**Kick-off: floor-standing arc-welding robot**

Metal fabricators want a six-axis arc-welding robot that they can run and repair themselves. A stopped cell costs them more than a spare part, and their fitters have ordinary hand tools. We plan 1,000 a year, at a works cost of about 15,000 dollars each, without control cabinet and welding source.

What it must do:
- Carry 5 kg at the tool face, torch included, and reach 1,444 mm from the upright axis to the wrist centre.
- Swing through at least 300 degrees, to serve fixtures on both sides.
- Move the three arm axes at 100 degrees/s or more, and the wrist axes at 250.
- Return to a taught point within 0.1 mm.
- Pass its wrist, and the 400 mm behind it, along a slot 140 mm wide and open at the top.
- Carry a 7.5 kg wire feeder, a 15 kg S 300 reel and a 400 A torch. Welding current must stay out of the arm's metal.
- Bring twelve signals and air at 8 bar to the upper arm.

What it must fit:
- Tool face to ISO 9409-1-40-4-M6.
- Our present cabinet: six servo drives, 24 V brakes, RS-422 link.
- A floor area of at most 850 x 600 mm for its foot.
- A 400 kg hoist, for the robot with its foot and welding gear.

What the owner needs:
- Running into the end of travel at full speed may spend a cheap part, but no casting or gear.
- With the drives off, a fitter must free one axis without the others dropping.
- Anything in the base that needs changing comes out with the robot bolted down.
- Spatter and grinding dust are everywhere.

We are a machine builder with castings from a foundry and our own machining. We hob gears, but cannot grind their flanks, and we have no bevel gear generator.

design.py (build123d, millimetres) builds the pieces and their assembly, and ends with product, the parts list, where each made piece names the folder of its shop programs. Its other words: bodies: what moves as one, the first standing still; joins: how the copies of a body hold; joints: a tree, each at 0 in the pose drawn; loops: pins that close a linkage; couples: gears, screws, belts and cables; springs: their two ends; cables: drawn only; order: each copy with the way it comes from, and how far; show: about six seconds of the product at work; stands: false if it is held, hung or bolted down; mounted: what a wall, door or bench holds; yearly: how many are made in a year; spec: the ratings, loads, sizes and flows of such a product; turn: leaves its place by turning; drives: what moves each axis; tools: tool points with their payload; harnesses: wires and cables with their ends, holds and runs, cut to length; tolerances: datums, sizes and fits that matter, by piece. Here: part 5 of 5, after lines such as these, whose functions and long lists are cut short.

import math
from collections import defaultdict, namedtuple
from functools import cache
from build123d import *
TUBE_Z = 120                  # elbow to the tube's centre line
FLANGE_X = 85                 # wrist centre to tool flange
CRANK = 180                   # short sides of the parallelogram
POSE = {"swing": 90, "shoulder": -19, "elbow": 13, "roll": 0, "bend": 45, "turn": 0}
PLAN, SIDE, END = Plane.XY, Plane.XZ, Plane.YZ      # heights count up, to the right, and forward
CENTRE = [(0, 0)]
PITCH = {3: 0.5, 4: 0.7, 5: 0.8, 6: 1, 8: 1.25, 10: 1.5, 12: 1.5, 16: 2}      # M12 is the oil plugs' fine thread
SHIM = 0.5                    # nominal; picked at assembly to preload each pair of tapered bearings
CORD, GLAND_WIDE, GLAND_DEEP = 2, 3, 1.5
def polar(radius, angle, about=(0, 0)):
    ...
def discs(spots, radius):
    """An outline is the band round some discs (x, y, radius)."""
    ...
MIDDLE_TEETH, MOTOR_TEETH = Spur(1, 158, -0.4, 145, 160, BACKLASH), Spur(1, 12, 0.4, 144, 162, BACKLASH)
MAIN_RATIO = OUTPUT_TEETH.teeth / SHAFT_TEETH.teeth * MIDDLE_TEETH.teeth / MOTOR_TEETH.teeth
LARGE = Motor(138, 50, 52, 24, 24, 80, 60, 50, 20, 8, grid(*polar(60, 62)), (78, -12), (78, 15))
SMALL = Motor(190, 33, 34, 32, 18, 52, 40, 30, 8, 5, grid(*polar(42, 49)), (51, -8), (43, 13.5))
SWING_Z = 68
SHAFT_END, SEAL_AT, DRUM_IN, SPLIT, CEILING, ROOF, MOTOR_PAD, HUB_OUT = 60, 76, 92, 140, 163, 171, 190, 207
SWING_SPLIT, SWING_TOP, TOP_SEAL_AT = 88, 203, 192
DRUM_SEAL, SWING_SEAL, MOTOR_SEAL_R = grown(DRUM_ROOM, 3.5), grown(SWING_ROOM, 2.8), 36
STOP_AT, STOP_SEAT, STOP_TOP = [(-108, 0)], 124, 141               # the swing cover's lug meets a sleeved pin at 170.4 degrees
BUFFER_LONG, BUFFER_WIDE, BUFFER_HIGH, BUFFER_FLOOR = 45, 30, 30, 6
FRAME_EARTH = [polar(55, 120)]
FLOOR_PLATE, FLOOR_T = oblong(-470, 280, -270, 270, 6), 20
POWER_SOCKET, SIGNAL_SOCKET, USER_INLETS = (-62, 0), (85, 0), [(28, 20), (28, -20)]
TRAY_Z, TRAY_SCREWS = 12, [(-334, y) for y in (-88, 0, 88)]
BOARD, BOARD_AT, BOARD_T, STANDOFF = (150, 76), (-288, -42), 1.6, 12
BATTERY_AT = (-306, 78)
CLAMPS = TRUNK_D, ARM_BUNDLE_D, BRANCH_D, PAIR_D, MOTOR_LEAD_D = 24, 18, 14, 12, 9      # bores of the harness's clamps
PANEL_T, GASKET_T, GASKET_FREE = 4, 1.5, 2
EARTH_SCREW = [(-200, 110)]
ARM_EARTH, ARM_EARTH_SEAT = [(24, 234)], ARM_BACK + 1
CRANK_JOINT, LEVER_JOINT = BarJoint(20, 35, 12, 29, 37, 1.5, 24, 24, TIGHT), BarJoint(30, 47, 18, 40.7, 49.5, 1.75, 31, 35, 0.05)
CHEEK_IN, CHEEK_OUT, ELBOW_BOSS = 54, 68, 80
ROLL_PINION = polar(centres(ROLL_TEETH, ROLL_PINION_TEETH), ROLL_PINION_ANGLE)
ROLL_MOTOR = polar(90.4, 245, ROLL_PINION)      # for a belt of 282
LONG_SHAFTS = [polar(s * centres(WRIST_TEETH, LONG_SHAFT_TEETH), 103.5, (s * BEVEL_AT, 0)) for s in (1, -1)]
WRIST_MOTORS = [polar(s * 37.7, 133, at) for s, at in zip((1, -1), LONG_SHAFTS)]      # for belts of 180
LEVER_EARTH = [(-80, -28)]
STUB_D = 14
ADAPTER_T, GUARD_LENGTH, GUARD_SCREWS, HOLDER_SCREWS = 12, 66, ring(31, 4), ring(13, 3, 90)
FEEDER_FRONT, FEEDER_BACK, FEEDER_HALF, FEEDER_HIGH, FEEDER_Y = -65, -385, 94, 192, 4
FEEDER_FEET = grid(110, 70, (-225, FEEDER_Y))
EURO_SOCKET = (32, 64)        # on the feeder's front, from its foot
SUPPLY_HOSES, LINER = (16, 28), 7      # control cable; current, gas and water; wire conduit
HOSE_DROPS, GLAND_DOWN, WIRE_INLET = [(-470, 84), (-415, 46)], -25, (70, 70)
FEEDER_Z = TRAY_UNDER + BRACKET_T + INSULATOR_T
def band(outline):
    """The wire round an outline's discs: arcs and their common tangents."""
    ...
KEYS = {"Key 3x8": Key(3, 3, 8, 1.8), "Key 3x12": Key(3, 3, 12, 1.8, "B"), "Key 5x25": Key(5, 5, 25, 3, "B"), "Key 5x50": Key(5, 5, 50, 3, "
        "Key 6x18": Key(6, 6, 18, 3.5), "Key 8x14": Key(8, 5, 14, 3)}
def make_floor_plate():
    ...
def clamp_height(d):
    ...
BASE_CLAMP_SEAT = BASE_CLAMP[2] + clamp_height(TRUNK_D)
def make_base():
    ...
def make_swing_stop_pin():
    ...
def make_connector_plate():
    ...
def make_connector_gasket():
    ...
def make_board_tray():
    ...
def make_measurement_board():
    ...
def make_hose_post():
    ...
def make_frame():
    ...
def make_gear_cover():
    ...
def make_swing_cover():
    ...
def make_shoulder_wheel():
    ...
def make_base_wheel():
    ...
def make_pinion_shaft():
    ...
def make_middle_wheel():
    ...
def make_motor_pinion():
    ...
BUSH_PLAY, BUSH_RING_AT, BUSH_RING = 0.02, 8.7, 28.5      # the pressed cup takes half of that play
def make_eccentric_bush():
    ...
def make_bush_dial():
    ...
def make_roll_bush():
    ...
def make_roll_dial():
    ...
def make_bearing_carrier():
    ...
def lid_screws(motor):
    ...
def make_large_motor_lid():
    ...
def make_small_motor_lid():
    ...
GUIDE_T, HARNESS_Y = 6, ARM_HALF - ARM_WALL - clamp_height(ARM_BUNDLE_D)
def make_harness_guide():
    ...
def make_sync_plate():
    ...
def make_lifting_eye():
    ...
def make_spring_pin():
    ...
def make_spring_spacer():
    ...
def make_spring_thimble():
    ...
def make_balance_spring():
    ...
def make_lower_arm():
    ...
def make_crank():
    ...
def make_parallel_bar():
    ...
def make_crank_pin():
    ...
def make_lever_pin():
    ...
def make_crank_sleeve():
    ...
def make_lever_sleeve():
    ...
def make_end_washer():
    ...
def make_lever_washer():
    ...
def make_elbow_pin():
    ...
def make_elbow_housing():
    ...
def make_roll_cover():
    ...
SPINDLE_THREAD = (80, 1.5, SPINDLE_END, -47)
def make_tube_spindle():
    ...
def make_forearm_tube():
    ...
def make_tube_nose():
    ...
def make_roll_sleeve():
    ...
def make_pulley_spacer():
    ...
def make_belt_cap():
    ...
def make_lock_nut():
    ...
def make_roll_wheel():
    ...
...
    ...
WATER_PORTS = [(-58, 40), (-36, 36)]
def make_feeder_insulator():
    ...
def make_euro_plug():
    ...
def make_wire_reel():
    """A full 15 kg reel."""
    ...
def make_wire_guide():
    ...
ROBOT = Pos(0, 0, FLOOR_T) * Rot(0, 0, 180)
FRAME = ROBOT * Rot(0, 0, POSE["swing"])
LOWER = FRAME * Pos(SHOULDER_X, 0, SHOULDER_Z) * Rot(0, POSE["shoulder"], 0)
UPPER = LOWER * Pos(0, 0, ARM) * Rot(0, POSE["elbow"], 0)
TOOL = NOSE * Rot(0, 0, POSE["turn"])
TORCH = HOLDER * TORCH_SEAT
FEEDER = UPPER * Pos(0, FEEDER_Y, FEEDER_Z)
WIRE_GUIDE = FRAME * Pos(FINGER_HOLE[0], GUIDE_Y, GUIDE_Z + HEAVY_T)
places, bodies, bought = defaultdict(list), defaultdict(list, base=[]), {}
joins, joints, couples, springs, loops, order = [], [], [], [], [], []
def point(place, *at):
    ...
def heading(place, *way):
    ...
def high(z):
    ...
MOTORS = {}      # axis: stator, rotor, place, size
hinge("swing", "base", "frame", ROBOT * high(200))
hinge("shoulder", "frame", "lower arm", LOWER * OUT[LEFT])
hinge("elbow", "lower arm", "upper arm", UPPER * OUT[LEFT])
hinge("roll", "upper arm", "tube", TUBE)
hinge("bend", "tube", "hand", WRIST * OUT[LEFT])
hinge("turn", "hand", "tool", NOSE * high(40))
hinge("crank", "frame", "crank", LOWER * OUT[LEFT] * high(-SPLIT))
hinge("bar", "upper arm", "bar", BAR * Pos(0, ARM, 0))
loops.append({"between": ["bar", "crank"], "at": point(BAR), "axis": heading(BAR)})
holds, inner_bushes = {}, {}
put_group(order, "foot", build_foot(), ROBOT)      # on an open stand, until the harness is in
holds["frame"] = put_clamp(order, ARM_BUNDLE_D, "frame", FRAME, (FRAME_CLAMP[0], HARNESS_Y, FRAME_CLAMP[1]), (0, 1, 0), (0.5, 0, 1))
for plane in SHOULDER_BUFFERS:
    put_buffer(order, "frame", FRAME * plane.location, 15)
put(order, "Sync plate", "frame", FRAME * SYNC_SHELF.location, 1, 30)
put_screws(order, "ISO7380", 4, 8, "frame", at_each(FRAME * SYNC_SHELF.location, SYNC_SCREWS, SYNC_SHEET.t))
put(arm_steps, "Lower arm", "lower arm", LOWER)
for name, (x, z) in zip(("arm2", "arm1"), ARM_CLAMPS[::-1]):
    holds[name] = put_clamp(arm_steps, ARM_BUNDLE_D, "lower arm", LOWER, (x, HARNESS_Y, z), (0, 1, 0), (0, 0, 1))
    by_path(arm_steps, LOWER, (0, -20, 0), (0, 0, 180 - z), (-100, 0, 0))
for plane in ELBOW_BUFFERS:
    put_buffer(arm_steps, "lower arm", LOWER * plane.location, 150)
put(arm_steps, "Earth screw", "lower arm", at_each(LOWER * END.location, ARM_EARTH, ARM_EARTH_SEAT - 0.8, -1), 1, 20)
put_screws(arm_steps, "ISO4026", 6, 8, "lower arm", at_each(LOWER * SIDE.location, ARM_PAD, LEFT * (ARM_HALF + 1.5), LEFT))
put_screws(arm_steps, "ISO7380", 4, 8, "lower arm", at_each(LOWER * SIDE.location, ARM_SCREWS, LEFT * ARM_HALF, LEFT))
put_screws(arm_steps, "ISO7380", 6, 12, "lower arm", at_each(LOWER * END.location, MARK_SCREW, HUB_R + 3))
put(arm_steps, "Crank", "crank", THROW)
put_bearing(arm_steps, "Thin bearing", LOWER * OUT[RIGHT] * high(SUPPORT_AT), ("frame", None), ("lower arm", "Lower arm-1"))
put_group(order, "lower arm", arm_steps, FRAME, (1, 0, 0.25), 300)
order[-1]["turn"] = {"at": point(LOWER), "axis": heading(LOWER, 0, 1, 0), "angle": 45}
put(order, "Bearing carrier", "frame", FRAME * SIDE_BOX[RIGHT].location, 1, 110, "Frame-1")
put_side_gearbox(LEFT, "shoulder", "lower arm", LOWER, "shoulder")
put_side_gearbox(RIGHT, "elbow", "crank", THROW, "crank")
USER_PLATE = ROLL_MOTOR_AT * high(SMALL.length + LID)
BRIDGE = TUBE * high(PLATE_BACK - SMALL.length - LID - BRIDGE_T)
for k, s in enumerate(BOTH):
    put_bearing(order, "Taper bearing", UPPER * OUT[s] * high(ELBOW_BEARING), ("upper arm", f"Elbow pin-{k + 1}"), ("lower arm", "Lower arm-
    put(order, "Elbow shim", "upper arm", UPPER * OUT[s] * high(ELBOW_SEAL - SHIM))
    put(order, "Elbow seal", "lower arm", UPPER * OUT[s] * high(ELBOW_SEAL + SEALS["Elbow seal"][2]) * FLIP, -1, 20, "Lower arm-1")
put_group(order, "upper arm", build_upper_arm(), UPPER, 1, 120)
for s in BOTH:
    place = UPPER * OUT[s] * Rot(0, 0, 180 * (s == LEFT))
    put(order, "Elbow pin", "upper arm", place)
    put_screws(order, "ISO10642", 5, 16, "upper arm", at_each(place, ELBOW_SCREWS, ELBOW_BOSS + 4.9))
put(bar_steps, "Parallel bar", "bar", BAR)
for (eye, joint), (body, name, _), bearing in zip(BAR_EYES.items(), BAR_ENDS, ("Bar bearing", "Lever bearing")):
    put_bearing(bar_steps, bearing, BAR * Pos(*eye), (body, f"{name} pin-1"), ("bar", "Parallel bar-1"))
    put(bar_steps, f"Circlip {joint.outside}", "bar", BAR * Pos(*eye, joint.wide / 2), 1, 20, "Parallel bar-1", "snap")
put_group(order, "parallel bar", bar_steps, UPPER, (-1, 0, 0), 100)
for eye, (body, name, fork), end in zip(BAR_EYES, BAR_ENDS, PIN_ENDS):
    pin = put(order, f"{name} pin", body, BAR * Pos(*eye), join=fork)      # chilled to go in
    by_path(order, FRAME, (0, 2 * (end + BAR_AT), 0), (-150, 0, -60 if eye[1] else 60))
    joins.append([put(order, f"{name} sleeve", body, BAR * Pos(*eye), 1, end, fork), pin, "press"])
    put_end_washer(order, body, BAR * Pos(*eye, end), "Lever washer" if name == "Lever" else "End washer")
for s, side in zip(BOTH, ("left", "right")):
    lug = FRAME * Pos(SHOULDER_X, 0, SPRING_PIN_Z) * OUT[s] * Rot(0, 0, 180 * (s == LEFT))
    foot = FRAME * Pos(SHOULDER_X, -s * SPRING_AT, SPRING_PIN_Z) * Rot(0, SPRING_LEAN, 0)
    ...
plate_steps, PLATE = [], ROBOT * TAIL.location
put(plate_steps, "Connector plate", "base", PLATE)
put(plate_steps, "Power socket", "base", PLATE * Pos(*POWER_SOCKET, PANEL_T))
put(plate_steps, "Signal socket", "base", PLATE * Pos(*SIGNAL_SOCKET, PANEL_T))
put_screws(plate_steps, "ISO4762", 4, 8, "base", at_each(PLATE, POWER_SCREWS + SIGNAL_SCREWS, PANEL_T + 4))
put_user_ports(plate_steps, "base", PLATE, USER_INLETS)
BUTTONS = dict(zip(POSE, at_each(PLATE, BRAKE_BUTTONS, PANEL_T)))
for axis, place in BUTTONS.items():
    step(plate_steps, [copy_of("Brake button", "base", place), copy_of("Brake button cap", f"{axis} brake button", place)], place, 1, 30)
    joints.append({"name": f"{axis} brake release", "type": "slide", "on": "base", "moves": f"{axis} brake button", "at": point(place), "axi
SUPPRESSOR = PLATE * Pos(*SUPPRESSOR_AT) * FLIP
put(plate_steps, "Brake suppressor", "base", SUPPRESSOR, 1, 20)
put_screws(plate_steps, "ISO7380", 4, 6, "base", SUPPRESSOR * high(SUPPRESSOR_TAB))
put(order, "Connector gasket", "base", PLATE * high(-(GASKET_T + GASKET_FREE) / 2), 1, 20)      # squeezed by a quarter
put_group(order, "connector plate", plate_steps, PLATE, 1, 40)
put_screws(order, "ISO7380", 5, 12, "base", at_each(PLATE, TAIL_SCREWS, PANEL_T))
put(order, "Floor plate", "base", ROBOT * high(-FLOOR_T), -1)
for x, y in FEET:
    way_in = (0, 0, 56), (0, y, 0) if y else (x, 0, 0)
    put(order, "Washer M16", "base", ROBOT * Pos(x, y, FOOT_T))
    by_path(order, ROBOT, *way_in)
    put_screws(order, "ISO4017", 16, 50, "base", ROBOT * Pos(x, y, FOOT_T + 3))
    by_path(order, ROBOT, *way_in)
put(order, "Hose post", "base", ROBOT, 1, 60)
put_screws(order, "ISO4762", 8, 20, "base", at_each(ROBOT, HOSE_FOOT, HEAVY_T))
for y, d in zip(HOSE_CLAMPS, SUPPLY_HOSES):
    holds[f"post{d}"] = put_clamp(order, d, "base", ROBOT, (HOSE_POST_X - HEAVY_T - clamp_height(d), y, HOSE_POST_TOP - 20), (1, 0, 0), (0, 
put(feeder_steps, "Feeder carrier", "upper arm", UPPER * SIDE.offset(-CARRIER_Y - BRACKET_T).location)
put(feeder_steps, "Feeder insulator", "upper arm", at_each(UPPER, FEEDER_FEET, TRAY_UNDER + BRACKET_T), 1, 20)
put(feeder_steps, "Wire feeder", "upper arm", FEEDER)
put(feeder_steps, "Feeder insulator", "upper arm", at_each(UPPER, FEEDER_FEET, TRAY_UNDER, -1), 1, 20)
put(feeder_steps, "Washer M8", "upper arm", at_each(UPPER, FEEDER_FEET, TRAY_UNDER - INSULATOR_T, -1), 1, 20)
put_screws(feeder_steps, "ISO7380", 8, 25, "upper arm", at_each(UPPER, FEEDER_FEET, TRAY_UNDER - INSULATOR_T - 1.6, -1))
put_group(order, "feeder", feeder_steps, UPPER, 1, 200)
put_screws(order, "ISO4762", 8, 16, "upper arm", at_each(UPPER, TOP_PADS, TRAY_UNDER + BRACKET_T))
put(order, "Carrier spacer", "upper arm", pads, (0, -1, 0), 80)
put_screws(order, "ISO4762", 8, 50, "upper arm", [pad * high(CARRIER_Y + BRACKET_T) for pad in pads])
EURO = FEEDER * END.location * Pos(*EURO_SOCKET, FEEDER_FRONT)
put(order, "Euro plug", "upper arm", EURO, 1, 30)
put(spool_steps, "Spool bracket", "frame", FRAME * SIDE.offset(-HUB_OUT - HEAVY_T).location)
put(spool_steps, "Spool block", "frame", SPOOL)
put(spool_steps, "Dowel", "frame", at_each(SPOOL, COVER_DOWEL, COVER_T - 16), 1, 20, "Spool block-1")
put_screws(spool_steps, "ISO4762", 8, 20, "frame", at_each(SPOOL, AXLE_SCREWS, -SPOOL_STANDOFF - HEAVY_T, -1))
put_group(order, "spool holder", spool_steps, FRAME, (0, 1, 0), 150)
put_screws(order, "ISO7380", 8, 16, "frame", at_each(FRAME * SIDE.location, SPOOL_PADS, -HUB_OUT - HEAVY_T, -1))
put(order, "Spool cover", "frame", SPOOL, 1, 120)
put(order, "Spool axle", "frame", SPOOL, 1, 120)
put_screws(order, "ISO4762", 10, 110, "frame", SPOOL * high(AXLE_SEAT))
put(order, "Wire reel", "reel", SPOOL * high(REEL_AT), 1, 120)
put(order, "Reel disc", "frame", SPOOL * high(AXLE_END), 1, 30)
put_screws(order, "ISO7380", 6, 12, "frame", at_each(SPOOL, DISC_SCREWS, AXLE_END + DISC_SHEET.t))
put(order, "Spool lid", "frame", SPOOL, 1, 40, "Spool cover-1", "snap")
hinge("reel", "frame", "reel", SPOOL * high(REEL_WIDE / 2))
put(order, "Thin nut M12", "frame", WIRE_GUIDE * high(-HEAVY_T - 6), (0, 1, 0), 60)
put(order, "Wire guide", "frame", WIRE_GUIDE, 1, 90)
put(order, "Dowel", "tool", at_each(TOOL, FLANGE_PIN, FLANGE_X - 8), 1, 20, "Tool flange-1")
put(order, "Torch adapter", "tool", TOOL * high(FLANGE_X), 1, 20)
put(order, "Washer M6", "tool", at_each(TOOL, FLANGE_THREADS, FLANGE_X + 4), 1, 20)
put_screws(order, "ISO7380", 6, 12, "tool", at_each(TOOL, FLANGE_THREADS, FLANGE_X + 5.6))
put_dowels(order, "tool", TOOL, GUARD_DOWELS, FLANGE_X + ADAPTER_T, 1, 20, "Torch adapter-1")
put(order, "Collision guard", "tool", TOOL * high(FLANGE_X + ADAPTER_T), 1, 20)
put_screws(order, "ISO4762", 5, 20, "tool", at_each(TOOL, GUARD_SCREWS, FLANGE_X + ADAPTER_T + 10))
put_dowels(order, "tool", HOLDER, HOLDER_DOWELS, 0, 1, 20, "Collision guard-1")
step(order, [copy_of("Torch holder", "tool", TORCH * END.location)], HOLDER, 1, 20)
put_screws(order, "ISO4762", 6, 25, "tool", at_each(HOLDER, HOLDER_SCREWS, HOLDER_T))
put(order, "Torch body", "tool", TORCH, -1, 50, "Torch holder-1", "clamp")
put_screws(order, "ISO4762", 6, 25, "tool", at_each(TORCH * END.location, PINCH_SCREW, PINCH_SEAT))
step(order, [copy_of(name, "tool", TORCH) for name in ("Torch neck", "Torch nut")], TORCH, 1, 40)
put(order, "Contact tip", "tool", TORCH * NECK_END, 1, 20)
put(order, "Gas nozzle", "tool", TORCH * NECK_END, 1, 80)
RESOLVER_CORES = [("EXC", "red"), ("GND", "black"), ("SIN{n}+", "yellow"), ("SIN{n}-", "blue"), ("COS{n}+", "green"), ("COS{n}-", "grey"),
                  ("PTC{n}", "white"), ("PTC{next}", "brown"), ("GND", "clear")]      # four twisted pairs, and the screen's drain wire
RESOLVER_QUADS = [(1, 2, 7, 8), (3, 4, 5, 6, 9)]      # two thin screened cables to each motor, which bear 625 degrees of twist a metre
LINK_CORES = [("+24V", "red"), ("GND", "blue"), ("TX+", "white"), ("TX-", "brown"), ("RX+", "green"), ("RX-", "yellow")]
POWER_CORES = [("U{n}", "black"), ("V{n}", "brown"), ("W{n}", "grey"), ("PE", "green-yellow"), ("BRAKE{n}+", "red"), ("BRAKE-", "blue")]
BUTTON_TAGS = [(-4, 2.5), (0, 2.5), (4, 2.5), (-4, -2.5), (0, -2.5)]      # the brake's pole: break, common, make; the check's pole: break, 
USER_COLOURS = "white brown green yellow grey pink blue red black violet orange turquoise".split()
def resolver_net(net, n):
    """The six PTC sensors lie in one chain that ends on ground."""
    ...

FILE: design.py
def end(on, by, place, at, out, **more):
    return {"on": on, "by": by, "at": point(place, *at), "out": heading(place, *out), **more}


def via(place, *spots):
    return [point(place, *at) for at in spots]


DOWN = (0, 0, -1)
ends = {"power": end("Connector plate-1", "heavy-duty", PLATE, (*POWER_SOCKET, PANEL_T - 14), DOWN, drawn="Power socket-1", amps=10),
        "earth": end("Earth screw-1", "ring M5", ROBOT, (*EARTH_SCREW[0], BASE_CLAMP_SEAT), (-0.6, -0.8, 0), row=heading(ROBOT, *DOWN)),
        "frame earth": end("Earth screw-2", "ring M5", FRAME, (*FRAME_EARTH[0], SWING_Z + SWING_TOP), (-1, 0, 0), row=heading(FRAME)),
        "arm earth": end("Earth screw-3", "ring M5", LOWER * END.location, (*ARM_EARTH[0], ARM_EARTH_SEAT), (0, -1, 0), row=heading(LOWER, -1, 0, 0)),
        "elbow earth": end("Earth screw-4", "ring M5", UPPER * SIDE.location, (*LEVER_EARTH[0], CHEEK_OUT - 1.5), (-0.8, 0.6, 0), row=heading(UPPER, 0, -1, 0)),
        "suppressor": end("Brake suppressor-1", "lead", SUPPRESSOR, (-19, 0, 12), (0, 0, 1), row=heading(SUPPRESSOR, 1, 0, 0), pitch=3),
        "user in": end("Connector plate-1", "M12 12", PLATE, (*USER_INLETS[0], PANEL_T - 6), DOWN, drawn="User socket-2"),
        "user out": end("User plate-1", "M12 12", USER_PLATE, (*USER_OUTLETS[0], PANEL_T - 6), DOWN, drawn="User socket-1"),
        "air in": end("Air union-2", "fitting", PLATE, (*USER_INLETS[1], PANEL_T - 10), DOWN),
        "air out": end("Air union-1", "fitting", USER_PLATE, (*USER_OUTLETS[1], PANEL_T - 10), DOWN)}
wires, jacketed = [], [{"kind": "black PU hose 6x4", "d": 6, "from": "air in", "to": "air out"},
                       {"kind": "12x0.08 screened robot cable", "d": 5.3, "from": "user in", "to": "user out",
                        "cores": [[f"USER{k}", str(k), str(k), colour, 0.25] for k, colour in enumerate(USER_COLOURS, 1)]}]
for n, axis in enumerate(POSE, 1):
    stator, _, place, motor = MOTORS[axis]
    size, phase, brake = ("0.5", 3.5, 0.6) if motor == LARGE else ("0.34", 1, 0.3)
    ends[axis] = end(stator, "M17 7", place, (*motor.power, socket_height(motor)), DOWN, keyed=f"insert coded for axis {n}")
    ends[f"{axis} signal"] = end(stator, "M12 12", place, (*motor.signal, socket_height(motor)), DOWN, keyed=f"sleeve numbered {n}")
    ends[f"J{n}"] = {"board": "Measurement board-1", "ref": f"J{n}", "keyed": f"sleeve numbered {n}"}
    ends[f"button{n}"] = end(f"Brake button-{n}", "solder", BUTTONS[axis], (0, 0, -24), DOWN, pins={str(k): point(BUTTONS[axis], *at, -24) for k, at in enumerate(BUTTON_TAGS, 1)})
    fed, freed, checked = (f"button{n - 1}.{k}" for k in (1, 3, 5)) if n > 1 else ("power.5", "power.11", "power.17")
    wires += [["BRAKE", fed, f"button{n}.1", "0.75 mm2 flex red", 2.7], ["RELEASE", freed, f"button{n}.3", "0.75 mm2 flex orange", 2.7],
              [f"CHECK{n}", checked, f"button{n}.4", "0.34 mm2 flex violet", 0.01], [f"BRAKE{n}+", f"suppressor.{n}", f"button{n}.2", "0.34 mm2 flex red", 0.01]]
    for k, ((net, colour), amps) in enumerate(zip(POWER_CORES, (phase, phase, phase, 0, brake, brake)), 1):
        source = f"button{n}.2" if k == 5 else f"power.{6 * n - 6 + k}"
        wires.append([net.format(n=n), source, f"{axis}.{k}", f"{size if k < 5 else 0.34} mm2 flex {colour}", amps])
    for pins in RESOLVER_QUADS:
        jacketed.append({"kind": f"{len(pins)}x0.08 PTFE screened robot cable", "d": 3.2, "from": f"J{n}", "to": f"{axis} signal",
                         "cores": [[resolver_net(net, n), str(k), str(k), colour, 0.05] for k, (net, colour) in enumerate(RESOLVER_CORES, 1) if k in pins]})
ends["earths"] = {"by": "splice", "at": point(ROBOT, -226, 58, 58), "along": heading(ROBOT, 0, -1, -0.1)}
wires += [["CHECK7", "button6.5", "power.29", "0.34 mm2 flex violet", 0.01], ["BRAKE-", "suppressor.7", "power.23", "0.5 mm2 flex blue", 0.01]]
wires += [["PE", "earths.1", pin, "2.5 mm2 flex green-yellow"] for pin in ("power.43", "earth.1", "frame earth.1", "arm earth.1", "elbow earth.1")]      # 43 is the insert's leading contact

holds["hub"] = {"by": "Large bush-1", "at": point(FRAME, 0, 0, SWING_Z + SWING_TOP + 3), "along": heading(FRAME)}
holds["fork"] = {"at": point(ROBOT, -256, 100, 60), "along": heading(ROBOT, 0.1, 0.9, -0.4)}
holds["arm buttons"] = {"at": point(ROBOT, -250, 70, 100), "along": heading(ROBOT, 0, 0.3, -1)}
holds["wrist buttons"] = {"at": point(ROBOT, -254, -30, 106), "along": heading(ROBOT, 0, 1, 0)}
# The connector plate's leads lie in a loop. The plate lifts 180 mm and is laid on the base while battery or board is changed.
SERVICE_LOOP = via(ROBOT, (-270, 140, 48), (-315, 142, 46), (-328, 98, 46), (-292, 64, 46), (-245, 38, 43))
tails = [["power", 90, "fork"], ["earth", 51, "earths", 80, "base"], ["wrist buttons", 105, "arm buttons", 54, "fork"], ["suppressor", 90, "arm buttons"],
         *([f"button{n}", length, "arm buttons" if n < 4 else "wrist buttons"] for n, length in enumerate((60, 44, 53, 40, 65, 95), 1)),
         ["user in", 170, "fork"], ["air in", 170, "fork"], *([f"J{n}", length, "base"] for n, length in enumerate((88, 88, 96, 115, 130, 155), 1)),
         ["hub", 100, "frame earth"], ["arm1", 110, *via(LOWER, (-22, HARNESS_Y, 178)), "arm earth"], ["side", 70, "elbow earth"]]
# A whole turn round the swing axis lies in the base, and winds and unwinds as the frame turns.
SWING_LOOP = via(ROBOT, *((*polar(r, angle), z) for r, angle, z in ((140, 150, 30), (150, 90, 18), (145, 30, 18), (130, -30, 18), (105, -90, 18), (55, -135, 28))), (0, 0, 100), (0, 0, 200))
inside = [["fork", 315, *SERVICE_LOOP, "base", 1000, *SWING_LOOP, "hub"],
          ["hub", 115, "frame", 430, *via(LOWER, (-20, HARNESS_Y, 0), (8, HARNESS_Y, 120)), "arm1", 174, "arm2"]]
outside = [["hub", 195, *via(FRAME, (-28, -4, 320), (-70, 15, 292)), "left roof", 180, "shoulder"],
           ["left roof", 270, *via(FRAME, (-115, 148, 258), (-195, 110, 262)), "swing"],
           ["hub", 185, *via(FRAME, (-26, -6, 318), (-68, -25, 290)), "right roof", 180, "elbow"],
           ["arm2", 372, *via(LOWER, (22, 8, 530)), *via(UPPER, (-30, 6, -2)), "lever1", 125, *via(UPPER, (-CRANK, 35, 30)), "lever2"],
           ["lever2", 610, *via(UPPER, (-370, 28, -2), (-450, 12, 55), (-395, 0, TUBE_Z)), *via(BRIDGE, (0, 0, 0)), "grip"],      # the loop behind the wrist motors
           ["grip", 105, "bend"], ["grip", 120, "turn"], ["grip", 100, "bend signal"], ["grip", 110, "turn signal"],
           ["left roof", 190, "shoulder signal"], ["left roof", 305, *via(FRAME, (-115, 152, 266), (-205, 108, 268)), "swing signal"],
           ["right roof", 195, "elbow signal"], ["lobe", 185, "roll signal"],
           ["lever2", 280, *via(UPPER, (-290, -25, 2), (-225, -85, 5)), "side", 190, "lobe", 185, "roll"],
           ["lobe", 245, "user out"], ["lobe", 243, "air out"]]
runs = tails + [{"via": run, "cover": "sleeve"} for run in inside] + [{"via": run, "cover": "braid"} for run in outside]
harnesses = [{"name": "Arm", "ends": ends, "holds": {name: hold for name, hold in holds.items() if any(name in run for run in tails + inside + outside)},
              "runs": runs, "wires": wires, "cables": jacketed, "after": "Lifting eye-2"},
             {"name": "Serial link", "after": "Lifting eye-2", "runs": [["socket", 260, *via(ROBOT, (-262, -100, 72), (-265, -148, 62), (-305, -148, 78), (-318, -105, 72)), "J7"]],
              "ends": {"socket": end("Connector plate-1", "M23 12", PLATE, (*SIGNAL_SOCKET, PANEL_T - 12), DOWN, drawn="Signal socket-1"),
                       "J7": {"board": "Measurement board-1", "ref": "J7"}},
              "cables": [{"kind": "6x0.14 screened cable", "d": 4.8, "from": "socket", "to": "J7",
                          "cores": [[net, str(k), str(k), colour, 0.1] for k, (net, colour) in enumerate(LINK_CORES, 1)]}]},
             {"name": "Battery lead", "after": "Battery-1", "runs": [["cell", 70, "J8"]],
              "ends": {"cell": end("Battery-1", "lead", ROBOT, (BATTERY_AT[0] - 8, BATTERY_AT[1] - 22, TRAY_Z + 23), (0, 0, 1), row=heading(ROBOT, 1, 0, 0)),
                       "J8": {"board": "Measurement board-1", "ref": "J8"}},
              "wires": [["BAT", "cell.1", "J8.1", "AWG24 red", 0.02], ["GND", "cell.2", "J8.2", "AWG24 black", 0.02]]},
             {"name": "Guard lead", "runs": [["guard", 150, "torch"]],
              "ends": {"guard": end("Collision guard-1", "M8 3", TOOL * high(FLANGE_X + ADAPTER_T), GUARD_SOCKET, (-1, 0, 0), exit=heading(TOOL, 0, 1, 0)),
                       "torch": end("Torch body-1", "lead", TORCH, TORCH_LEAD, (-1, 0, 0), row=heading(TORCH))},
              "cables": [{"kind": "2x0.25 robot cable", "d": 3.6, "from": "guard", "to": "torch",
                          "cores": [["STOP+", "1", "1", "brown", 0.1], ["STOP-", "3", "2", "blue", 0.1]]}]}]

# ---------------------------------------------------------------- welding hoses
PANEL, UP = FEEDER * END.location, (0, 0, 1)


def hose(name, kind, d, start, finish, *run):
    harnesses.append({"name": name, "ends": {"in": start, "out": finish}, "holds": {key: hold for key, hold in holds.items() if key in run},
                      "runs": [["in", *run, "out"]], "cables": [{"kind": kind, "d": d, "from": "in", "to": "out"}]})


for (x, y), name, colour, length in zip(WATER_PORTS, ("Water return", "Water feed"), ("red", "yellow"), (270, 255)):
    hose(name, f"{colour} PVC hose 9x5", 9, end("Wire feeder-1", "fitting", PANEL, (x, y, FEEDER_FRONT + 8), UP),
         end("Euro plug-1", "fitting", PANEL, (EURO_SOCKET[0], EURO_SOCKET[1] + 23, x / 2), (0, 1, 0)), length, *via(PANEL, (x - 5, y + 65, 15), (x + 45, y + 105, 0)))
SUPPLIES = [("Feeder control", "grey torsion robot cable", -500, (1600, 380)), ("Welding supply", "grey welding hose package 28x22", -440, (1570, 370))]
for at, d, (name, kind, knee, (hanging, lying)) in zip(HOSE_DROPS, SUPPLY_HOSES, SUPPLIES):
    hose(name, kind, d, end("Wire feeder-1", "mould", UPPER, (*at, FEEDER_Z + GLAND_DOWN), DOWN),
         {"by": "open", "at": point(ROBOT, -620, 30 + 4 * d, d / 2 - FLOOR_T), "out": heading(ROBOT, 1, 0, 0)},
         hanging, *via(ROBOT, (-at[1] - 40, at[0] - 70, 980), (-at[1] - 125, -510, 660), (knee + 150, -480, 400), (knee, -340, 310), (knee / 2 - 205, -150, 310)),
         f"post{d}", lying)


def through(*stations):
    return [[body, point(place, *at), heading(place, *way)] for body, place, at, way in stations]


# The first is the liner that leads the welding wire from the reel to the feeder: 1.3 m, for ends that stand 1.15 m apart at the most.
# The second is the hose that the torch is sold with: wire, current, gas and water.
cables = [{"d": LINER, "finish": "#6b655f plastic",
           "through": through(("frame", WIRE_GUIDE, (0, 0, 70), UP), ("frame", FRAME, (-50, 410, 970), (-1, 0.2, 0)),
                              ("upper arm", UPPER, (-600, 215, 160), (0, -0.6, 0.8)), ("upper arm", PANEL, (*WIRE_INLET, FEEDER_BACK - 14), UP))},
          {"d": 32, "finish": "#77727a rubber",
           "through": through(("upper arm", EURO, (0, 0, 70), UP), ("upper arm", UPPER, (230, 48, 285), (1, 0, 0.1)),
                              ("upper arm", UPPER, (660, 24, 402), (1, 0, 0)), ("tool", TORCH, (0, 0, TORCH_BACK), UP))}]

# ================================================================ materials and catalogue data
ORANGE = "#f47a20 paint"
GREY_IRON, DUCTILE, CAST_ALU, ALU = "cast iron", "ductile iron", "aluminium A356", "aluminium 6061-T6"
MILD, WELDING, GEAR_STEEL, TOUGH, FREE = "mild steel S235", "structural steel S355", "case-hardening steel 16MnCr5", "alloy steel 42CrMo4", "free-cutting steel 11SMnPb30"
MADE = [(GREY_IRON, ORANGE, "Frame, Gear cover"),
        (DUCTILE, ORANGE, "Base, Swing cover, Lower arm, Crank, Parallel bar, Centre body"),
        (CAST_ALU, ORANGE, "Elbow housing, Roll cover, Wrist fork, Large motor lid, Small motor lid"),
        (ALU, ORANGE, "Belt box, Belt cap, Motor plate, Wrist cap, Spool block"),
        (ALU, "aluminium", "Large pulley, Spool axle, Torch holder"),
        (MILD, ORANGE, "Connector plate, Hose post, Harness guide, Cable bridge, User plate, Feeder carrier, Sync plate"),
        (MILD, "#7d6f68 paint", "Floor plate"),
        (MILD, "zinc steel", "Board tray, Bearing retainer, Reel disc"),
        (WELDING, ORANGE, "Tube spindle, Forearm tube, Tube nose, Lifting eye, Spool bracket"),
        (WELDING, "zinc steel", "Swing stop pin"),
        (GEAR_STEEL, "steel", "Pinion shaft, Motor pinion, Roll pinion, Wrist gear, Bevel wheel, Bevel pinion, Idler mitre, Flange mitre"),
        (TOUGH, "steel", "Shoulder wheel, Base wheel, Middle wheel, Bearing carrier, Spring pin, Crank pin, Lever pin, Roll wheel, Wrist shaft, Bend shaft, Tool flange"),
        (TOUGH, ORANGE, "Elbow pin"),
        (FREE, "steel", "Crank sleeve, Lever sleeve, Small pulley, Pinion spacer, Flange spacer, Spring spacer, Pulley spacer, Lock nut"),
        (FREE, "steel", "Eccentric bush, Roll bush, Pinion sleeve, Flange sleeve, Roll sleeve"),
        (FREE, ORANGE, "Carrier spacer, Bush dial, Roll dial"),
        (FREE, "blackened steel", "End washer, Lever washer, Flange washer, Spring thimble"),
        ("spring steel", ORANGE, "Balance spring"),
        ("phenolic laminate", "brown plastic", "Torch adapter"),
        ("ABS", "#6f6a6c plastic", "Spool cover, Spool lid"),
        ("rubber NBR", "black rubber", "Connector gasket"),
        ("FR4", "green plastic", "Measurement board")]
made = {name: {"folder": name.lower().replace(" ", "_"), "material": material, "finish": finish} for material, finish, names in MADE for name in names.split(", ")}


def threads(d, z0, z1, spots=CENTRE, male=False, pitch=None, place=Location()):
    return [{"male": male, "d": d, "pitch": pitch or PITCH[d], "from": point(place, x, y, z0), "to": point(place, x, y, z1)} for x, y in spots]


def buy(name, what, material, finish, grams, threaded=None, **more):
    bought[name] = {"bought": what, "material": material, "finish": finish, "grams": grams, **({"threads": threaded} if threaded else {}), **more}


made["Lock nut"]["threads"] = threads(SPINDLE_THREAD[0], 0, 10, pitch=SPINDLE_THREAD[1])
made["Tube spindle"]["threads"] = threads(SPINDLE_THREAD[0], *SPINDLE_THREAD[2:], male=True, pitch=SPINDLE_THREAD[1])
for name, (what, *_, grams) in BEARINGS.items():
    for ring_name, share in (("inner", 0.4), ("outer", 0.6)):
        bought[f"{name} {ring_name}"] = {"bought": what, **({"material": "bearing steel 100Cr6", "finish": "steel", "grams": grams * share} if grams else {})}
for name, (shaft, bore, width) in SEALS.items():
    buy(name, f"radial shaft seal {shaft} x {bore} x {width} NBR", "rubber NBR", "black rubber", round(bore * width / 22))
for name, (bore, outside) in SHIMS.items():
    buy(name, f"shim ring {bore} x {outside} x {SHIM}", "steel DC01", "steel", round((outside ** 2 - bore ** 2) * 0.003, 1))
for name, line in (("Drum O-ring", DRUM_SEAL), ("Swing O-ring", SWING_SEAL)):
    buy(name, f"O-ring {5 * math.floor((band(line).length / math.pi - CORD) / 5)} x {CORD} NBR", "rubber NBR", "black rubber", 4)
for name, key in KEYS.items():
    buy(name, f"parallel key DIN 6885 {key.form} {key.w} x {key.h} x {key.length}", "steel C45", "steel", round(key.w * key.h * key.length * 0.007, 1))
for d in CLAMPS + SUPPLY_HOSES:
    buy(f"Cable clamp {d}", f"cushioned hinged cable clamp {d} mm with M6 stud", MILD, "zinc steel", 10 + d, threads(6, -clamp_height(d), -clamp_height(d) - 6, male=True))
MOTOR_TORQUE = {"Large": 4.5, "Small": 0.64}      # N m rated
for size, motor, what, grams in (("Large", LARGE, "AC servo motor 1.1 kW 4.5 N m 2400 rpm 3.5 A with PTC sensor and shaft oil seal", (3700, 1300, 650, 200)),
                                 ("Small", SMALL, "AC servo motor 200 W 0.64 N m (1.9 peak) 3000 rpm 1 A with PTC sensor", (1500, 450, 250, 100))):
    buy(f"{size} stator", what, ALU, ORANGE, grams[0], threads(3, motor.length, motor.length - 9, lid_screws(motor)))
    buy(f"{size} rotor", what, "steel C45", "steel", grams[1], threads(4, MOTOR_TEETH.z1 - MOTOR_PAD + 21, MOTOR_TEETH.z1 - MOTOR_PAD + 36) if motor == LARGE else None)
    buy(f"{size} brake", f"spring-applied holding brake 24 V {2 * MOTOR_TORQUE[size]:.1f} N m", "steel C45", "blackened steel", grams[2])
    buy(f"{size} resolver", f"hollow-shaft resolver size 15, bore {motor.shaft}", "steel C45", "zinc steel", grams[3])
bought.update({"Dowel": {"bought": "ISO2338 6x16"}, "Washer M16": {"bought": "ISO7089 M16"}, "Washer M8": {"bought": "ISO7089 M8"}, "Washer M6": {"bought": "ISO7089 M6"},
               "Washer M4": {"bought": "ISO7089 M4"}, "Thin nut M12": {"bought": "ISO4035 M12"}, "Standoff": {"bought": f"STANDOFF M3x{STANDOFF}"},
               "Earth screw": {"bought": "ISO7380 M5x10"}, "Roll stop pin": {"bought": "ISO2338 8x20"}, "Motor O-ring": {"bought": f"ORING {2 * MOTOR_SEAL_R - CORD}x{CORD}"},
               "Bush O-ring": {"bought": f"ORING {BUSH_RING}x{CORD}"}})
buy("Hub pin", "hardened dowel pin ISO 8734 8 m6 x 20", "bearing steel 100Cr6", "steel", 8)
buy("Base pin", "hardened dowel pin ISO 8734 6 m6 x 16", "bearing steel 100Cr6", "steel", 3.5)
buy("Diamond pin", "hardened diamond locating pin 6 x 16, shank m6, head g6", "bearing steel 100Cr6", "steel", 3)
buy("Sealing cap", "sealing cap VK 60 x 10 NBR", "rubber NBR", "black rubber", 30)
buy("Wide washer M4", "washer DIN 9021 M4", MILD, "zinc steel", 1)
buy("Circlip 12", "circlip DIN 471 12 x 1", "spring steel", "blackened steel", 0.5, flexible=True)
buy("Circlip 35", "circlip DIN 472 35 x 1.5", "spring steel", "blackened steel", 4, flexible=True)
buy("Circlip 47", "circlip DIN 472 47 x 1.75", "spring steel", "blackened steel", 7, flexible=True)
buy("Oil plug", "screw plug DIN 908 M12 x 1.5 with sealing ring", MILD, "zinc steel", 12, threads(12, 0, -10.5, male=True))
buy("Breather", "breather plug M12 x 1.5 with sealing ring", "brass C360", "brass", 14, threads(12, 0, -9, male=True))
buy("Taper plug", "screw plug DIN 906 M12 x 1.5", MILD, "zinc steel", 6, threads(12, 0, -10, male=True))
buy("Grease nipple", "grease nipple DIN 71412 A M6 x 1", MILD, "zinc steel", 3, threads(6, 0, -5.5, male=True))
buy("Swing stop sleeve", "polyurethane sleeve 15.5 x 22 x 17, 90 Shore A", "TPU", "black rubber", 4)
buy("Roll stop sleeve", "polyurethane sleeve 7.7 x 12 x 8, 90 Shore A", "TPU", "black rubber", 0.6)
buy("Feeder insulator", "insulating shoulder bush for M8", "PA6-GF30", "brown plastic", 2)
for name, grams in (("Brake button", 16), ("Brake button cap", 4)):
    buy(name, "guarded push button M16 x 1, momentary snap-action two-pole changeover switch 28 V DC 10 A, 5 A inductive", "stainless steel 304", "steel", grams, threads(16, 0, -10, male=True, pitch=1) * (name == "Brake button"))
buy("Brake suppressor", "six-way suppressor module for 24 V DC coils: six varistors of 30 V and 2 J on one return, potted, with leads", "PA6-GF30", "dark grey plastic", 12)
buy("Buffer", f"polyurethane stop block {BUFFER_LONG} x {BUFFER_WIDE} x {BUFFER_HIGH}, 90 Shore A, counterbored, with a steel insert for M6", "TPU", "black rubber", 52)
buy("Hub shim", f"arbor shim with keyway {STUB_D} x 24 x {SHIM}", "steel DC01", "steel", 1.1)
buy("Idler shim", f"shim ring 33 x 37 x {IDLER_SHIM}", "steel DC01", "steel", 3.2)
buy("Long belt", "toothed belt GT3 282-3MGT-9", "rubber CR", "black rubber", 6)
buy("Short belt", "toothed belt GT3 180-3MGT-9", "rubber CR", "black rubber", 4)
buy("Large bush", f"split strain-relief bush for {TRUNK_D} mm", "rubber NBR", "black rubber", 7)
buy("Small bush", f"split snap-in guide bush for {BRIDGE_BORE} mm", "POM", "black plastic", 4)
buy("Power socket", "heavy-duty bulkhead socket size 10, 42 crimp pins 10 A 400 V and earth", "aluminium A380", "grey paint", 210)
buy("Signal socket", "M23 panel socket, 12 crimp pins", "zinc", "nickel", 60)
buy("User socket", "M12 panel socket, 12 pins, M12 x 1 fixing thread", "zinc", "nickel", 16, threads(12, 0, -6, male=True, pitch=1))
buy("Air union", "push-in bulkhead union for 6 mm hose, 10 bar, M12 x 1", "brass C360", "nickel", 18, threads(12, 0, -6, male=True, pitch=1))
buy("Battery", "lithium battery pack 3.6 V 5 Ah, primary, with fuse and lead", "ABS", "blue plastic", 50)
buy("Collision guard", "torch collision guard 76 mm, spring-centred, with 24 V switch and M8 socket", ALU, "aluminium", 650, threads(6, GUARD_LENGTH, GUARD_LENGTH - 14, HOLDER_SCREWS))
buy("Torch body", "robot MIG torch body 400 A, water-cooled", "PA6-GF30", "#b9765a plastic", 520,
    threads(NUT_THREAD, NUT_FROM - 1, NECK_AT, male=True, pitch=1.5))
SWAN_NECK = "keyed MIG swan neck with its union nut M28 x 1.5"
buy("Torch nut", SWAN_NECK, "PA6-GF30", "dark grey plastic", 25, threads(NUT_THREAD, NUT_FROM, NECK_COLLAR, pitch=1.5))
buy("Torch neck", SWAN_NECK, "copper", "brass", 260, threads(18, 0, 15, male=True, pitch=1, place=NECK_END) + threads(6, 15, 5, place=NECK_END))
buy("Contact tip", "contact tip M6 for 1.2 mm wire, with its holder", "copper", "copper", 30, threads(6, 15, 7, male=True))
buy("Gas nozzle", "conical gas nozzle 16 mm", "copper", "nickel", 70, threads(18, 0, 15, pitch=1))
buy("Wire feeder", "four-roll robot wire feeder 42 V with gas valve", ALU, "#4b4846 paint", 7500,
    threads(8, 0, 14, [(x, y - FEEDER_Y) for x, y in FEEDER_FEET]) + threads(48, FEEDER_FRONT, FEEDER_FRONT + 10, [EURO_SOCKET], True, 2, END.location))
buy("Euro plug", "Euro torch connector with its nut", "PA6-GF30", "#d9683f plastic", 180, threads(48, 0, 10, pitch=2))
buy("Wire reel", "plastic reel S 300 with 15 kg of 1.2 mm welding wire", MILD, "copper", 15700)
buy("Wire guide", "insulating wire conduit coupling M12 with inlet tube", "PA6-GF30", "dark grey plastic", 25, threads(12, 0, -18, male=True, pitch=1.75))


def copies(name, piece):
    return [place * piece for place in places[name]]


if __name__ == "__main__":
    assembly = Compound(children=[
        *copies("Floor plate", make_floor_plate()),  # Floor plate
        *copies("Frame", make_frame()),  # Frame
        *copies("Pinion shaft", make_pinion_shaft()),  # Pinion shaft

        *copies("Middle wheel", make_middle_wheel()),  # Middle wheel
        *copies("Base wheel", make_base_wheel()),  # Base wheel
        *copies("Swing cover", make_swing_cover()),  # Swing cover
        *copies("Base", make_base()),  # Base
        *copies("Swing stop pin", make_swing_stop_pin()),  # Swing stop pin
        *copies("Board tray", make_board_tray()),  # Board tray
        *copies("Measurement board", make_measurement_board()),  # Measurement board
        *copies("Large motor lid", make_large_motor_lid()),  # Large motor lid
        *copies("Motor pinion", make_motor_pinion()),  # Motor pinion
        *copies("Harness guide", make_harness_guide()),  # Harness guide
        *copies("Lower arm", make_lower_arm()),  # Lower arm
        *copies("Crank", make_crank()),  # Crank
        *copies("Bearing carrier", make_bearing_carrier()),  # Bearing carrier
        *copies("Shoulder wheel", make_shoulder_wheel()),  # Shoulder wheel
        *copies("Gear cover", make_gear_cover()),  # Gear cover
        *copies("Wrist fork", make_wrist_fork()),  # Wrist fork
        *copies("Bevel pinion", make_bevel_pinion()),  # Bevel pinion
        *copies("Pinion spacer", make_pinion_spacer()),  # Pinion spacer
        *copies("Bearing retainer", make_bearing_retainer()),  # Bearing retainer
        *copies("Wrist gear", make_wrist_gear()),  # Wrist gear
        *copies("Centre body", make_centre_body()),  # Centre body
        *copies("Bend shaft", make_bend_shaft()),  # Bend shaft
        *copies("Idler mitre", make_idler_mitre()),  # Idler mitre
        *copies("Bevel wheel", make_bevel_wheel()),  # Bevel wheel
        *copies("Wrist cap", make_wrist_cap()),  # Wrist cap
        *copies("End washer", make_end_washer()),  # End washer
        *copies("Lever washer", make_lever_washer()),  # Lever washer
        *copies("Flange mitre", make_flange_mitre()),  # Flange mitre
        *copies("Flange spacer", make_flange_spacer()),  # Flange spacer
        *copies("Tool flange", make_tool_flange()),  # Tool flange
        *copies("Elbow housing", make_elbow_housing()),  # Elbow housing
        *copies("Forearm tube", make_forearm_tube()),  # Forearm tube
        *copies("Tube spindle", make_tube_spindle()),  # Tube spindle
        *copies("Tube nose", make_tube_nose()),  # Tube nose
        *copies("Large pulley", make_large_pulley()),  # Large pulley
        *copies("Roll pinion", make_roll_pinion()),  # Roll pinion
        *copies("Pulley spacer", make_pulley_spacer()),  # Pulley spacer
        *copies("Belt cap", make_belt_cap()),  # Belt cap
        *copies("Small motor lid", make_small_motor_lid()),  # Small motor lid
        *copies("Small pulley", make_small_pulley()),  # Small pulley
        *copies("User plate", make_user_plate()),  # User plate
        *copies("Roll wheel", make_roll_wheel()),  # Roll wheel
        *copies("Lock nut", make_lock_nut()),  # Lock nut
        *copies("Roll cover", make_roll_cover()),  # Roll cover
        *copies("Belt box", make_belt_box()),  # Belt box
        *copies("Wrist shaft", make_wrist_shaft()),  # Wrist shaft
        *copies("Motor plate", make_motor_plate()),  # Motor plate
        *copies("Cable bridge", make_cable_bridge()),  # Cable bridge
        *copies("Elbow pin", make_elbow_pin()),  # Elbow pin
        *copies("Parallel bar", make_parallel_bar()),  # Parallel bar
        *copies("Crank pin", make_crank_pin()),  # Crank pin
        *copies("Crank sleeve", make_crank_sleeve()),  # Crank sleeve
        *copies("Lever pin", make_lever_pin()),  # Lever pin
        *copies("Lever sleeve", make_lever_sleeve()),  # Lever sleeve
        *copies("Balance spring", make_balance_spring()),  # Balance spring
        *copies("Spring pin", make_spring_pin()),  # Spring pin
        *copies("Spring thimble", make_spring_thimble()),  # Spring thimble
        *copies("Spring spacer", make_spring_spacer()),  # Spring spacer
        *copies("Lifting eye", make_lifting_eye()),  # Lifting eye
        *copies("Connector plate", make_connector_plate()),  # Connector plate
        *copies("Connector gasket", make_connector_gasket()),  # Connector gasket
        *copies("Hose post", make_hose_post()),  # Hose post
        *copies("Feeder carrier", make_feeder_carrier()),  # Feeder carrier
        *copies("Carrier spacer", make_carrier_spacer()),  # Carrier spacer
        *copies("Spool bracket", make_spool_bracket()),  # Spool bracket
        *copies("Spool block", make_spool_block()),  # Spool block
        *copies("Spool cover", make_spool_cover()),  # Spool cover
        *copies("Spool axle", make_spool_axle()),  # Spool axle
        *copies("Reel disc", make_reel_disc()),  # Reel disc
        *copies("Spool lid", make_spool_lid()),  # Spool lid
        *copies("Torch adapter", make_torch_adapter()),  # Torch adapter
        *copies("Torch holder", make_torch_holder()),  # Torch holder
        *copies("Eccentric bush", make_eccentric_bush()),  # Eccentric bush
        *copies("Bush dial", make_bush_dial()),  # Bush dial
        *copies("Roll bush", make_roll_bush()),  # Roll bush
        *copies("Roll dial", make_roll_dial()),  # Roll dial
        *copies("Sync plate", make_sync_plate()),  # Sync plate
        *copies("Roll sleeve", make_roll_sleeve()),  # Roll sleeve
        *copies("Pinion sleeve", make_pinion_sleeve()),  # Pinion sleeve
        *copies("Flange sleeve", make_flange_sleeve()),  # Flange sleeve
        *copies("Flange washer", make_flange_washer()),  # Flange washer
        *copies("Air union", make_air_union()),  # Air union
        *copies("Bar bearing inner", make_spherical_bearing(CRANK_JOINT, outer=False)),  # Bar bearing inner
        *copies("Bar bearing outer", make_spherical_bearing(CRANK_JOINT, outer=True)),  # Bar bearing outer
        *copies("Base bearing inner", make_bearing("Base bearing", outer=False)),  # Base bearing inner
        *copies("Base bearing outer", make_bearing("Base bearing", outer=True)),  # Base bearing outer
        *copies("Base pin", make_dowel(6, 16)),  # Base pin
        *copies("Base seal", make_seal("Base seal")),  # Base seal
        *copies("Base shim", make_shim("Base shim")),  # Base shim
        *copies("Battery", make_battery()),  # Battery
        *copies("Bolt M16x50", make_screw("ISO4017", 16, 50)),  # Bolt M16x50
        *copies("Brake button cap", make_brake_button_cap()),  # Brake button cap
        *copies("Brake button", make_brake_button()),  # Brake button
        *copies("Brake suppressor", make_brake_suppressor()),  # Brake suppressor
        *copies("Breather", make_breather()),  # Breather
        *copies("Buffer", make_buffer()),  # Buffer
        *copies("Bush O-ring", make_o_ring(discs(CENTRE, (BUSH_RING + CORD) / 2))),  # Bush O-ring
        *copies("Button screw M3x8", make_screw("ISO7380", 3, 8)),  # Button screw M3x8
        *copies("Button screw M4x6", make_screw("ISO7380", 4, 6)),  # Button screw M4x6
        *copies("Button screw M4x8", make_screw("ISO7380", 4, 8)),  # Button screw M4x8
        *copies("Button screw M5x12", make_screw("ISO7380", 5, 12)),  # Button screw M5x12
        *copies("Button screw M6x12", make_screw("ISO7380", 6, 12)),  # Button screw M6x12
        *copies("Button screw M8x16", make_screw("ISO7380", 8, 16)),  # Button screw M8x16
        *copies("Button screw M8x25", make_screw("ISO7380", 8, 25)),  # Button screw M8x25
        *copies("Cable clamp 12", make_clamp(12)),  # Cable clamp 12
        *copies("Cable clamp 14", make_clamp(14)),  # Cable clamp 14
        *copies("Cable clamp 16", make_clamp(16)),  # Cable clamp 16
        *copies("Cable clamp 18", make_clamp(18)),  # Cable clamp 18
        *copies("Cable clamp 24", make_clamp(24)),  # Cable clamp 24
        *copies("Cable clamp 28", make_clamp(28)),  # Cable clamp 28
        *copies("Cable clamp 9", make_clamp(9)),  # Cable clamp 9
        *copies("Cap screw M10x110", make_screw("ISO4762", 10, 110)),  # Cap screw M10x110
        *copies("Cap screw M10x50", make_screw("ISO4762", 10, 50)),  # Cap screw M10x50
        *copies("Cap screw M4x10", make_screw("ISO4762", 4, 10)),  # Cap screw M4x10
        *copies("Cap screw M4x18", make_screw("ISO4762", 4, 18)),  # Cap screw M4x18
        *copies("Cap screw M4x50", make_screw("ISO4762", 4, 50)),  # Cap screw M4x50
        *copies("Cap screw M4x8", make_screw("ISO4762", 4, 8)),  # Cap screw M4x8
        *copies("Cap screw M5x14", make_screw("ISO4762", 5, 14)),  # Cap screw M5x14
        *copies("Cap screw M5x18", make_screw("ISO4762", 5, 18)),  # Cap screw M5x18
        *copies("Cap screw M5x20", make_screw("ISO4762", 5, 20)),  # Cap screw M5x20
        *copies("Cap screw M5x45", make_screw("ISO4762", 5, 45)),  # Cap screw M5x45
        *copies("Cap screw M6x16", make_screw("ISO4762", 6, 16)),  # Cap screw M6x16
        *copies("Cap screw M6x25", make_screw("ISO4762", 6, 25)),  # Cap screw M6x25
        *copies("Cap screw M8x16", make_screw("ISO4762", 8, 16)),  # Cap screw M8x16
        *copies("Cap screw M8x20", make_screw("ISO4762", 8, 20)),  # Cap screw M8x20
        *copies("Cap screw M8x30", make_screw("ISO4762", 8, 30)),  # Cap screw M8x30
        *copies("Cap screw M8x50", make_screw("ISO4762", 8, 50)),  # Cap screw M8x50
        *copies("Circlip 12", make_shaft_circlip()),  # Circlip 12
        *copies("Circlip 35", make_circlip(CRANK_JOINT)),  # Circlip 35
        *copies("Circlip 47", make_circlip(LEVER_JOINT)),  # Circlip 47
        *copies("Collision guard", make_collision_guard()),  # Collision guard
        *copies("Contact tip", make_contact_tip()),  # Contact tip
        *copies("Diamond pin", make_diamond_pin(6, 16)),  # Diamond pin
        *copies("Dowel", make_dowel(6, 16)),  # Dowel
        *copies("Drum O-ring", make_o_ring(DRUM_SEAL)),  # Drum O-ring
        *copies("Earth screw", make_screw("ISO7380", 5, 10)),  # Earth screw
        *copies("Elbow seal", make_seal("Elbow seal")),  # Elbow seal
        *copies("Elbow shim", make_shim("Elbow shim")),  # Elbow shim
        *copies("Euro plug", make_euro_plug()),  # Euro plug
        *copies("Feeder insulator", make_feeder_insulator()),  # Feeder insulator
        *copies("Flange bearing inner", make_bearing("Flange bearing", outer=False)),  # Flange bearing inner
        *copies("Flange bearing outer", make_bearing("Flange bearing", outer=True)),  # Flange bearing outer
        *copies("Gas nozzle", make_gas_nozzle()),  # Gas nozzle
        *copies("Gearbox seal", make_seal("Gearbox seal")),  # Gearbox seal
        *copies("Grease nipple", make_grease_nipple()),  # Grease nipple
        *copies("Hub pin", make_dowel(8 + PIN_OVER, 20)),  # Hub pin
        *copies("Hub shim", make_hub_shim()),  # Hub shim
        *copies("Idler shim", make_idler_shim()),  # Idler shim
        *copies("Key 3x12", make_key("Key 3x12")),  # Key 3x12
        *copies("Key 3x8", make_key("Key 3x8")),  # Key 3x8
        *copies("Key 5x25", make_key("Key 5x25")),  # Key 5x25
        *copies("Key 5x50", make_key("Key 5x50")),  # Key 5x50
        *copies("Key 6x18", make_key("Key 6x18")),  # Key 6x18
        *copies("Key 8x14", make_key("Key 8x14")),  # Key 8x14
        *copies("Large brake", make_brake(LARGE)),  # Large brake
        *copies("Large bush", make_bush(TRUNK_D, 32, GUIDE_T)),  # Large bush
        *copies("Large resolver", make_resolver(LARGE)),  # Large resolver
        *copies("Large rotor", make_rotor(LARGE)),  # Large rotor
        *copies("Large stator", make_stator(LARGE)),  # Large stator
        *copies("Lever bearing inner", make_spherical_bearing(LEVER_JOINT, outer=False)),  # Lever bearing inner
        *copies("Lever bearing outer", make_spherical_bearing(LEVER_JOINT, outer=True)),  # Lever bearing outer
        *copies("Long belt", make_belt(math.dist(ROLL_PINION, ROLL_MOTOR))),  # Long belt
        *copies("Main bearing inner", make_bearing("Main bearing", outer=False)),  # Main bearing inner
        *copies("Main bearing outer", make_bearing("Main bearing", outer=True)),  # Main bearing outer
        *copies("Main shim", make_shim("Main shim")),  # Main shim
        *copies("Middle shim", make_shim("Middle shim")),  # Middle shim
        *copies("Mitre shim", make_shim("Mitre shim")),  # Mitre shim
        *copies("Motor O-ring", make_o_ring(discs(CENTRE, MOTOR_SEAL_R))),  # Motor O-ring
        *copies("Nose bearing inner", make_bearing("Nose bearing", outer=False)),  # Nose bearing inner
        *copies("Nose bearing outer", make_bearing("Nose bearing", outer=True)),  # Nose bearing outer
        *copies("Pilot bearing inner", make_bearing("Pilot bearing", outer=False)),  # Pilot bearing inner
        *copies("Pilot bearing outer", make_bearing("Pilot bearing", outer=True)),  # Pilot bearing outer
        *copies("Oil plug", make_oil_plug()),  # Oil plug
        *copies("Pinion shim", make_shim("Pinion shim")),  # Pinion shim
        *copies("Power socket", make_power_socket()),  # Power socket
        *copies("Roll seal", make_seal("Roll seal")),  # Roll seal
        *copies("Roll stop pin", make_dowel(8, 20)),  # Roll stop pin
        *copies("Roll stop sleeve", make_ring(7.7, 12, 8)),  # Roll stop sleeve
        *copies("Sealing cap", make_sealing_cap()),  # Sealing cap
        *copies("Set screw M3x5", make_screw("ISO4026", 3, 5)),  # Set screw M3x5
        *copies("Set screw M4x8", make_screw("ISO4026", 4, 8)),  # Set screw M4x8
        *copies("Set screw M6x8", make_screw("ISO4026", 6, 8)),  # Set screw M6x8
        *copies("Set screw M8x8", make_screw("ISO4026", 8, 8)),  # Set screw M8x8
        *copies("Shaft bearing inner", make_bearing("Shaft bearing", outer=False)),  # Shaft bearing inner
        *copies("Shaft bearing outer", make_bearing("Shaft bearing", outer=True)),  # Shaft bearing outer
        *copies("Short belt", make_belt(math.dist(LONG_SHAFTS[0], WRIST_MOTORS[0]))),  # Short belt
        *copies("Signal socket", make_signal_socket()),  # Signal socket
        *copies("Small brake", make_brake(SMALL)),  # Small brake
        *copies("Small bush", make_bush(BRIDGE_BORE, BRIDGE_HOLE, BRIDGE_T)),  # Small bush
        *copies("Small resolver", make_resolver(SMALL)),  # Small resolver
        *copies("Small rotor", make_rotor(SMALL)),  # Small rotor
        *copies("Small stator", make_stator(SMALL)),  # Small stator
        *copies("Spring bearing inner", make_bearing("Spring bearing", outer=False)),  # Spring bearing inner
        *copies("Spring bearing outer", make_bearing("Spring bearing", outer=True)),  # Spring bearing outer
        *copies("Standoff", make_ring(3, 4.2, STANDOFF)),  # Standoff
        *copies("Sunk screw M3x12", make_screw("ISO10642", 3, 12)),  # Sunk screw M3x12
        *copies("Sunk screw M4x8", make_screw("ISO10642", 4, 8)),  # Sunk screw M4x8
        *copies("Sunk screw M5x12", make_screw("ISO10642", 5, 12)),  # Sunk screw M5x12
        *copies("Sunk screw M5x16", make_screw("ISO10642", 5, 16)),  # Sunk screw M5x16
        *copies("Sunk screw M6x16", make_screw("ISO10642", 6, 16)),  # Sunk screw M6x16
        *copies("Sunk screw M8x20", make_screw("ISO10642", 8, 20)),  # Sunk screw M8x20
        *copies("Swing O-ring", make_o_ring(SWING_SEAL)),  # Swing O-ring
        *copies("Swing stop sleeve", make_ring(15.5, 22, STOP_TOP - STOP_SEAT)),  # Swing stop sleeve
        *copies("Taper bearing inner", make_bearing("Taper bearing", outer=False)),  # Taper bearing inner
        *copies("Taper bearing outer", make_bearing("Taper bearing", outer=True)),  # Taper bearing outer
        *copies("Taper plug", make_screw("ISO4026", 12, 10)),  # Taper plug
        *copies("Thin bearing inner", make_bearing("Thin bearing", outer=False)),  # Thin bearing inner
        *copies("Thin bearing outer", make_bearing("Thin bearing", outer=True)),  # Thin bearing outer
        *copies("Thin nut M12", make_thin_nut()),  # Thin nut M12
        *copies("Torch body", make_torch_body()),  # Torch body
        *copies("Torch neck", make_torch_neck()),  # Torch neck
        *copies("Torch nut", make_torch_nut()),  # Torch nut
        *copies("Tube seal", make_seal("Tube seal")),  # Tube seal
        *copies("User socket", make_user_socket()),  # User socket
        *copies("Washer M16", make_ring(17, 30, 3)),  # Washer M16
        *copies("Washer M4", make_ring(4.3, 9, 0.8)),  # Washer M4
        *copies("Washer M6", make_ring(6.4, 12, 1.6)),  # Washer M6
        *copies("Washer M8", make_ring(8.4, 16, 1.6)),  # Washer M8
        *copies("Wide washer M4", make_ring(4.3, 12, 1)),  # Wide washer M4
        *copies("Wire feeder", make_wire_feeder()),  # Wire feeder
        *copies("Wire guide", make_wire_guide()),  # Wire guide
        *copies("Wire reel", make_wire_reel()),  # Wire reel
        *copies("Wrist bearing inner", make_bearing("Wrist bearing", outer=False)),  # Wrist bearing inner
        *copies("Wrist bearing outer", make_bearing("Wrist bearing", outer=True)),  # Wrist bearing outer
        *copies("Wrist seal", make_seal("Wrist seal")),  # Wrist seal
        *copies("Wrist shim", make_shim("Wrist shim")),  # Wrist shim
    ])

# Each drive's rated and peak torque in N m at the joint, and its speed. The small motors could give 21 N m through their 37.3 to 1, and thrice that
# for a moment; the cabinet limits their current, on roll and bend to what the belts bear, on turn to what the mitres bear.
# A belt has 6.8 teeth in mesh and bears about 1.6 N m at low speed, against 0.8 at the peak and 1.3 under the brake.
EFFICIENCY = 0.9
MAIN_TORQUE = round(MOTOR_TORQUE["Large"] * MAIN_RATIO * EFFICIENCY)
MAIN_DRIVE, WRIST_DRIVE, TURN_DRIVE = (MAIN_TORQUE, 2 * MAIN_TORQUE, 120), (18, 27, 280), (8, 12, 280)


def drive(axis, rated, peak, speed, **more):
    return {"joint": axis, "by": list(MOTORS[axis][:2]), "rated": rated, "peak": peak, "speed": speed, "brake": True, **more}

product = {
    "name": "Six-axis arc welding robot",
    "yearly": 1000,
    "pieces": {**made, **bought},
    "bodies": dict(bodies),
    "joins": joins,
    "joints": joints,
    "loops": loops,
    "couples": couples,
    "springs": springs,
    "drives": [drive("swing", *MAIN_DRIVE), drive("shoulder", *MAIN_DRIVE), drive("elbow", *MAIN_DRIVE, **{"with": "shoulder"}),
               drive("roll", *WRIST_DRIVE), drive("bend", *WRIST_DRIVE), drive("turn", *TURN_DRIVE, **{"with": "bend"})],
    "tools": [{"on": "Tool flange-1", "at": point(TOOL, 0, 0, FLANGE_X), "payload_kg": 5}],
    "harnesses": harnesses,
    "cables": cables,
    "order": order,
    "tolerances": {"together": [["Shoulder wheel", "Lower arm"], ["Shoulder wheel", "Crank"]]},
    "stands": False,
    "mounted": ["Floor plate-1"],
    "show": [{"move": {"swing": -35, "shoulder": 40, "elbow": -25, "roll": 25, "bend": 15, "turn": -30}, "seconds": 1.2},
             {"move": {"swing": 5, "shoulder": 44, "elbow": -30, "roll": -25, "bend": 15, "turn": 30}, "seconds": 2, "steady": True},
             {"move": {"swing": 15, "shoulder": -15, "elbow": 30, "roll": 0, "bend": -45, "turn": 0}, "seconds": 1},
             {"move": {"swing": -20, "shoulder": 58, "elbow": -42, "roll": 0, "bend": 10, "turn": 0}, "seconds": 1.5},
             {"move": {axis: 0 for axis in POSE}, "seconds": 1.2}],
    # 251 kg for the bare arm, and 99 kg for floor plate and welding equipment with a full reel; cables, hoses and oil come on top
    "spec": {"grams": 350000, "mates": [["Tool flange-1", "PCD 40"]],
             "flows": [{"of": "air", "bar": 8, "in": point(PLATE, *USER_INLETS[1], PANEL_T + 10), "out": point(USER_PLATE, *USER_OUTLETS[1], PANEL_T + 10), "bore": 4}]},
}
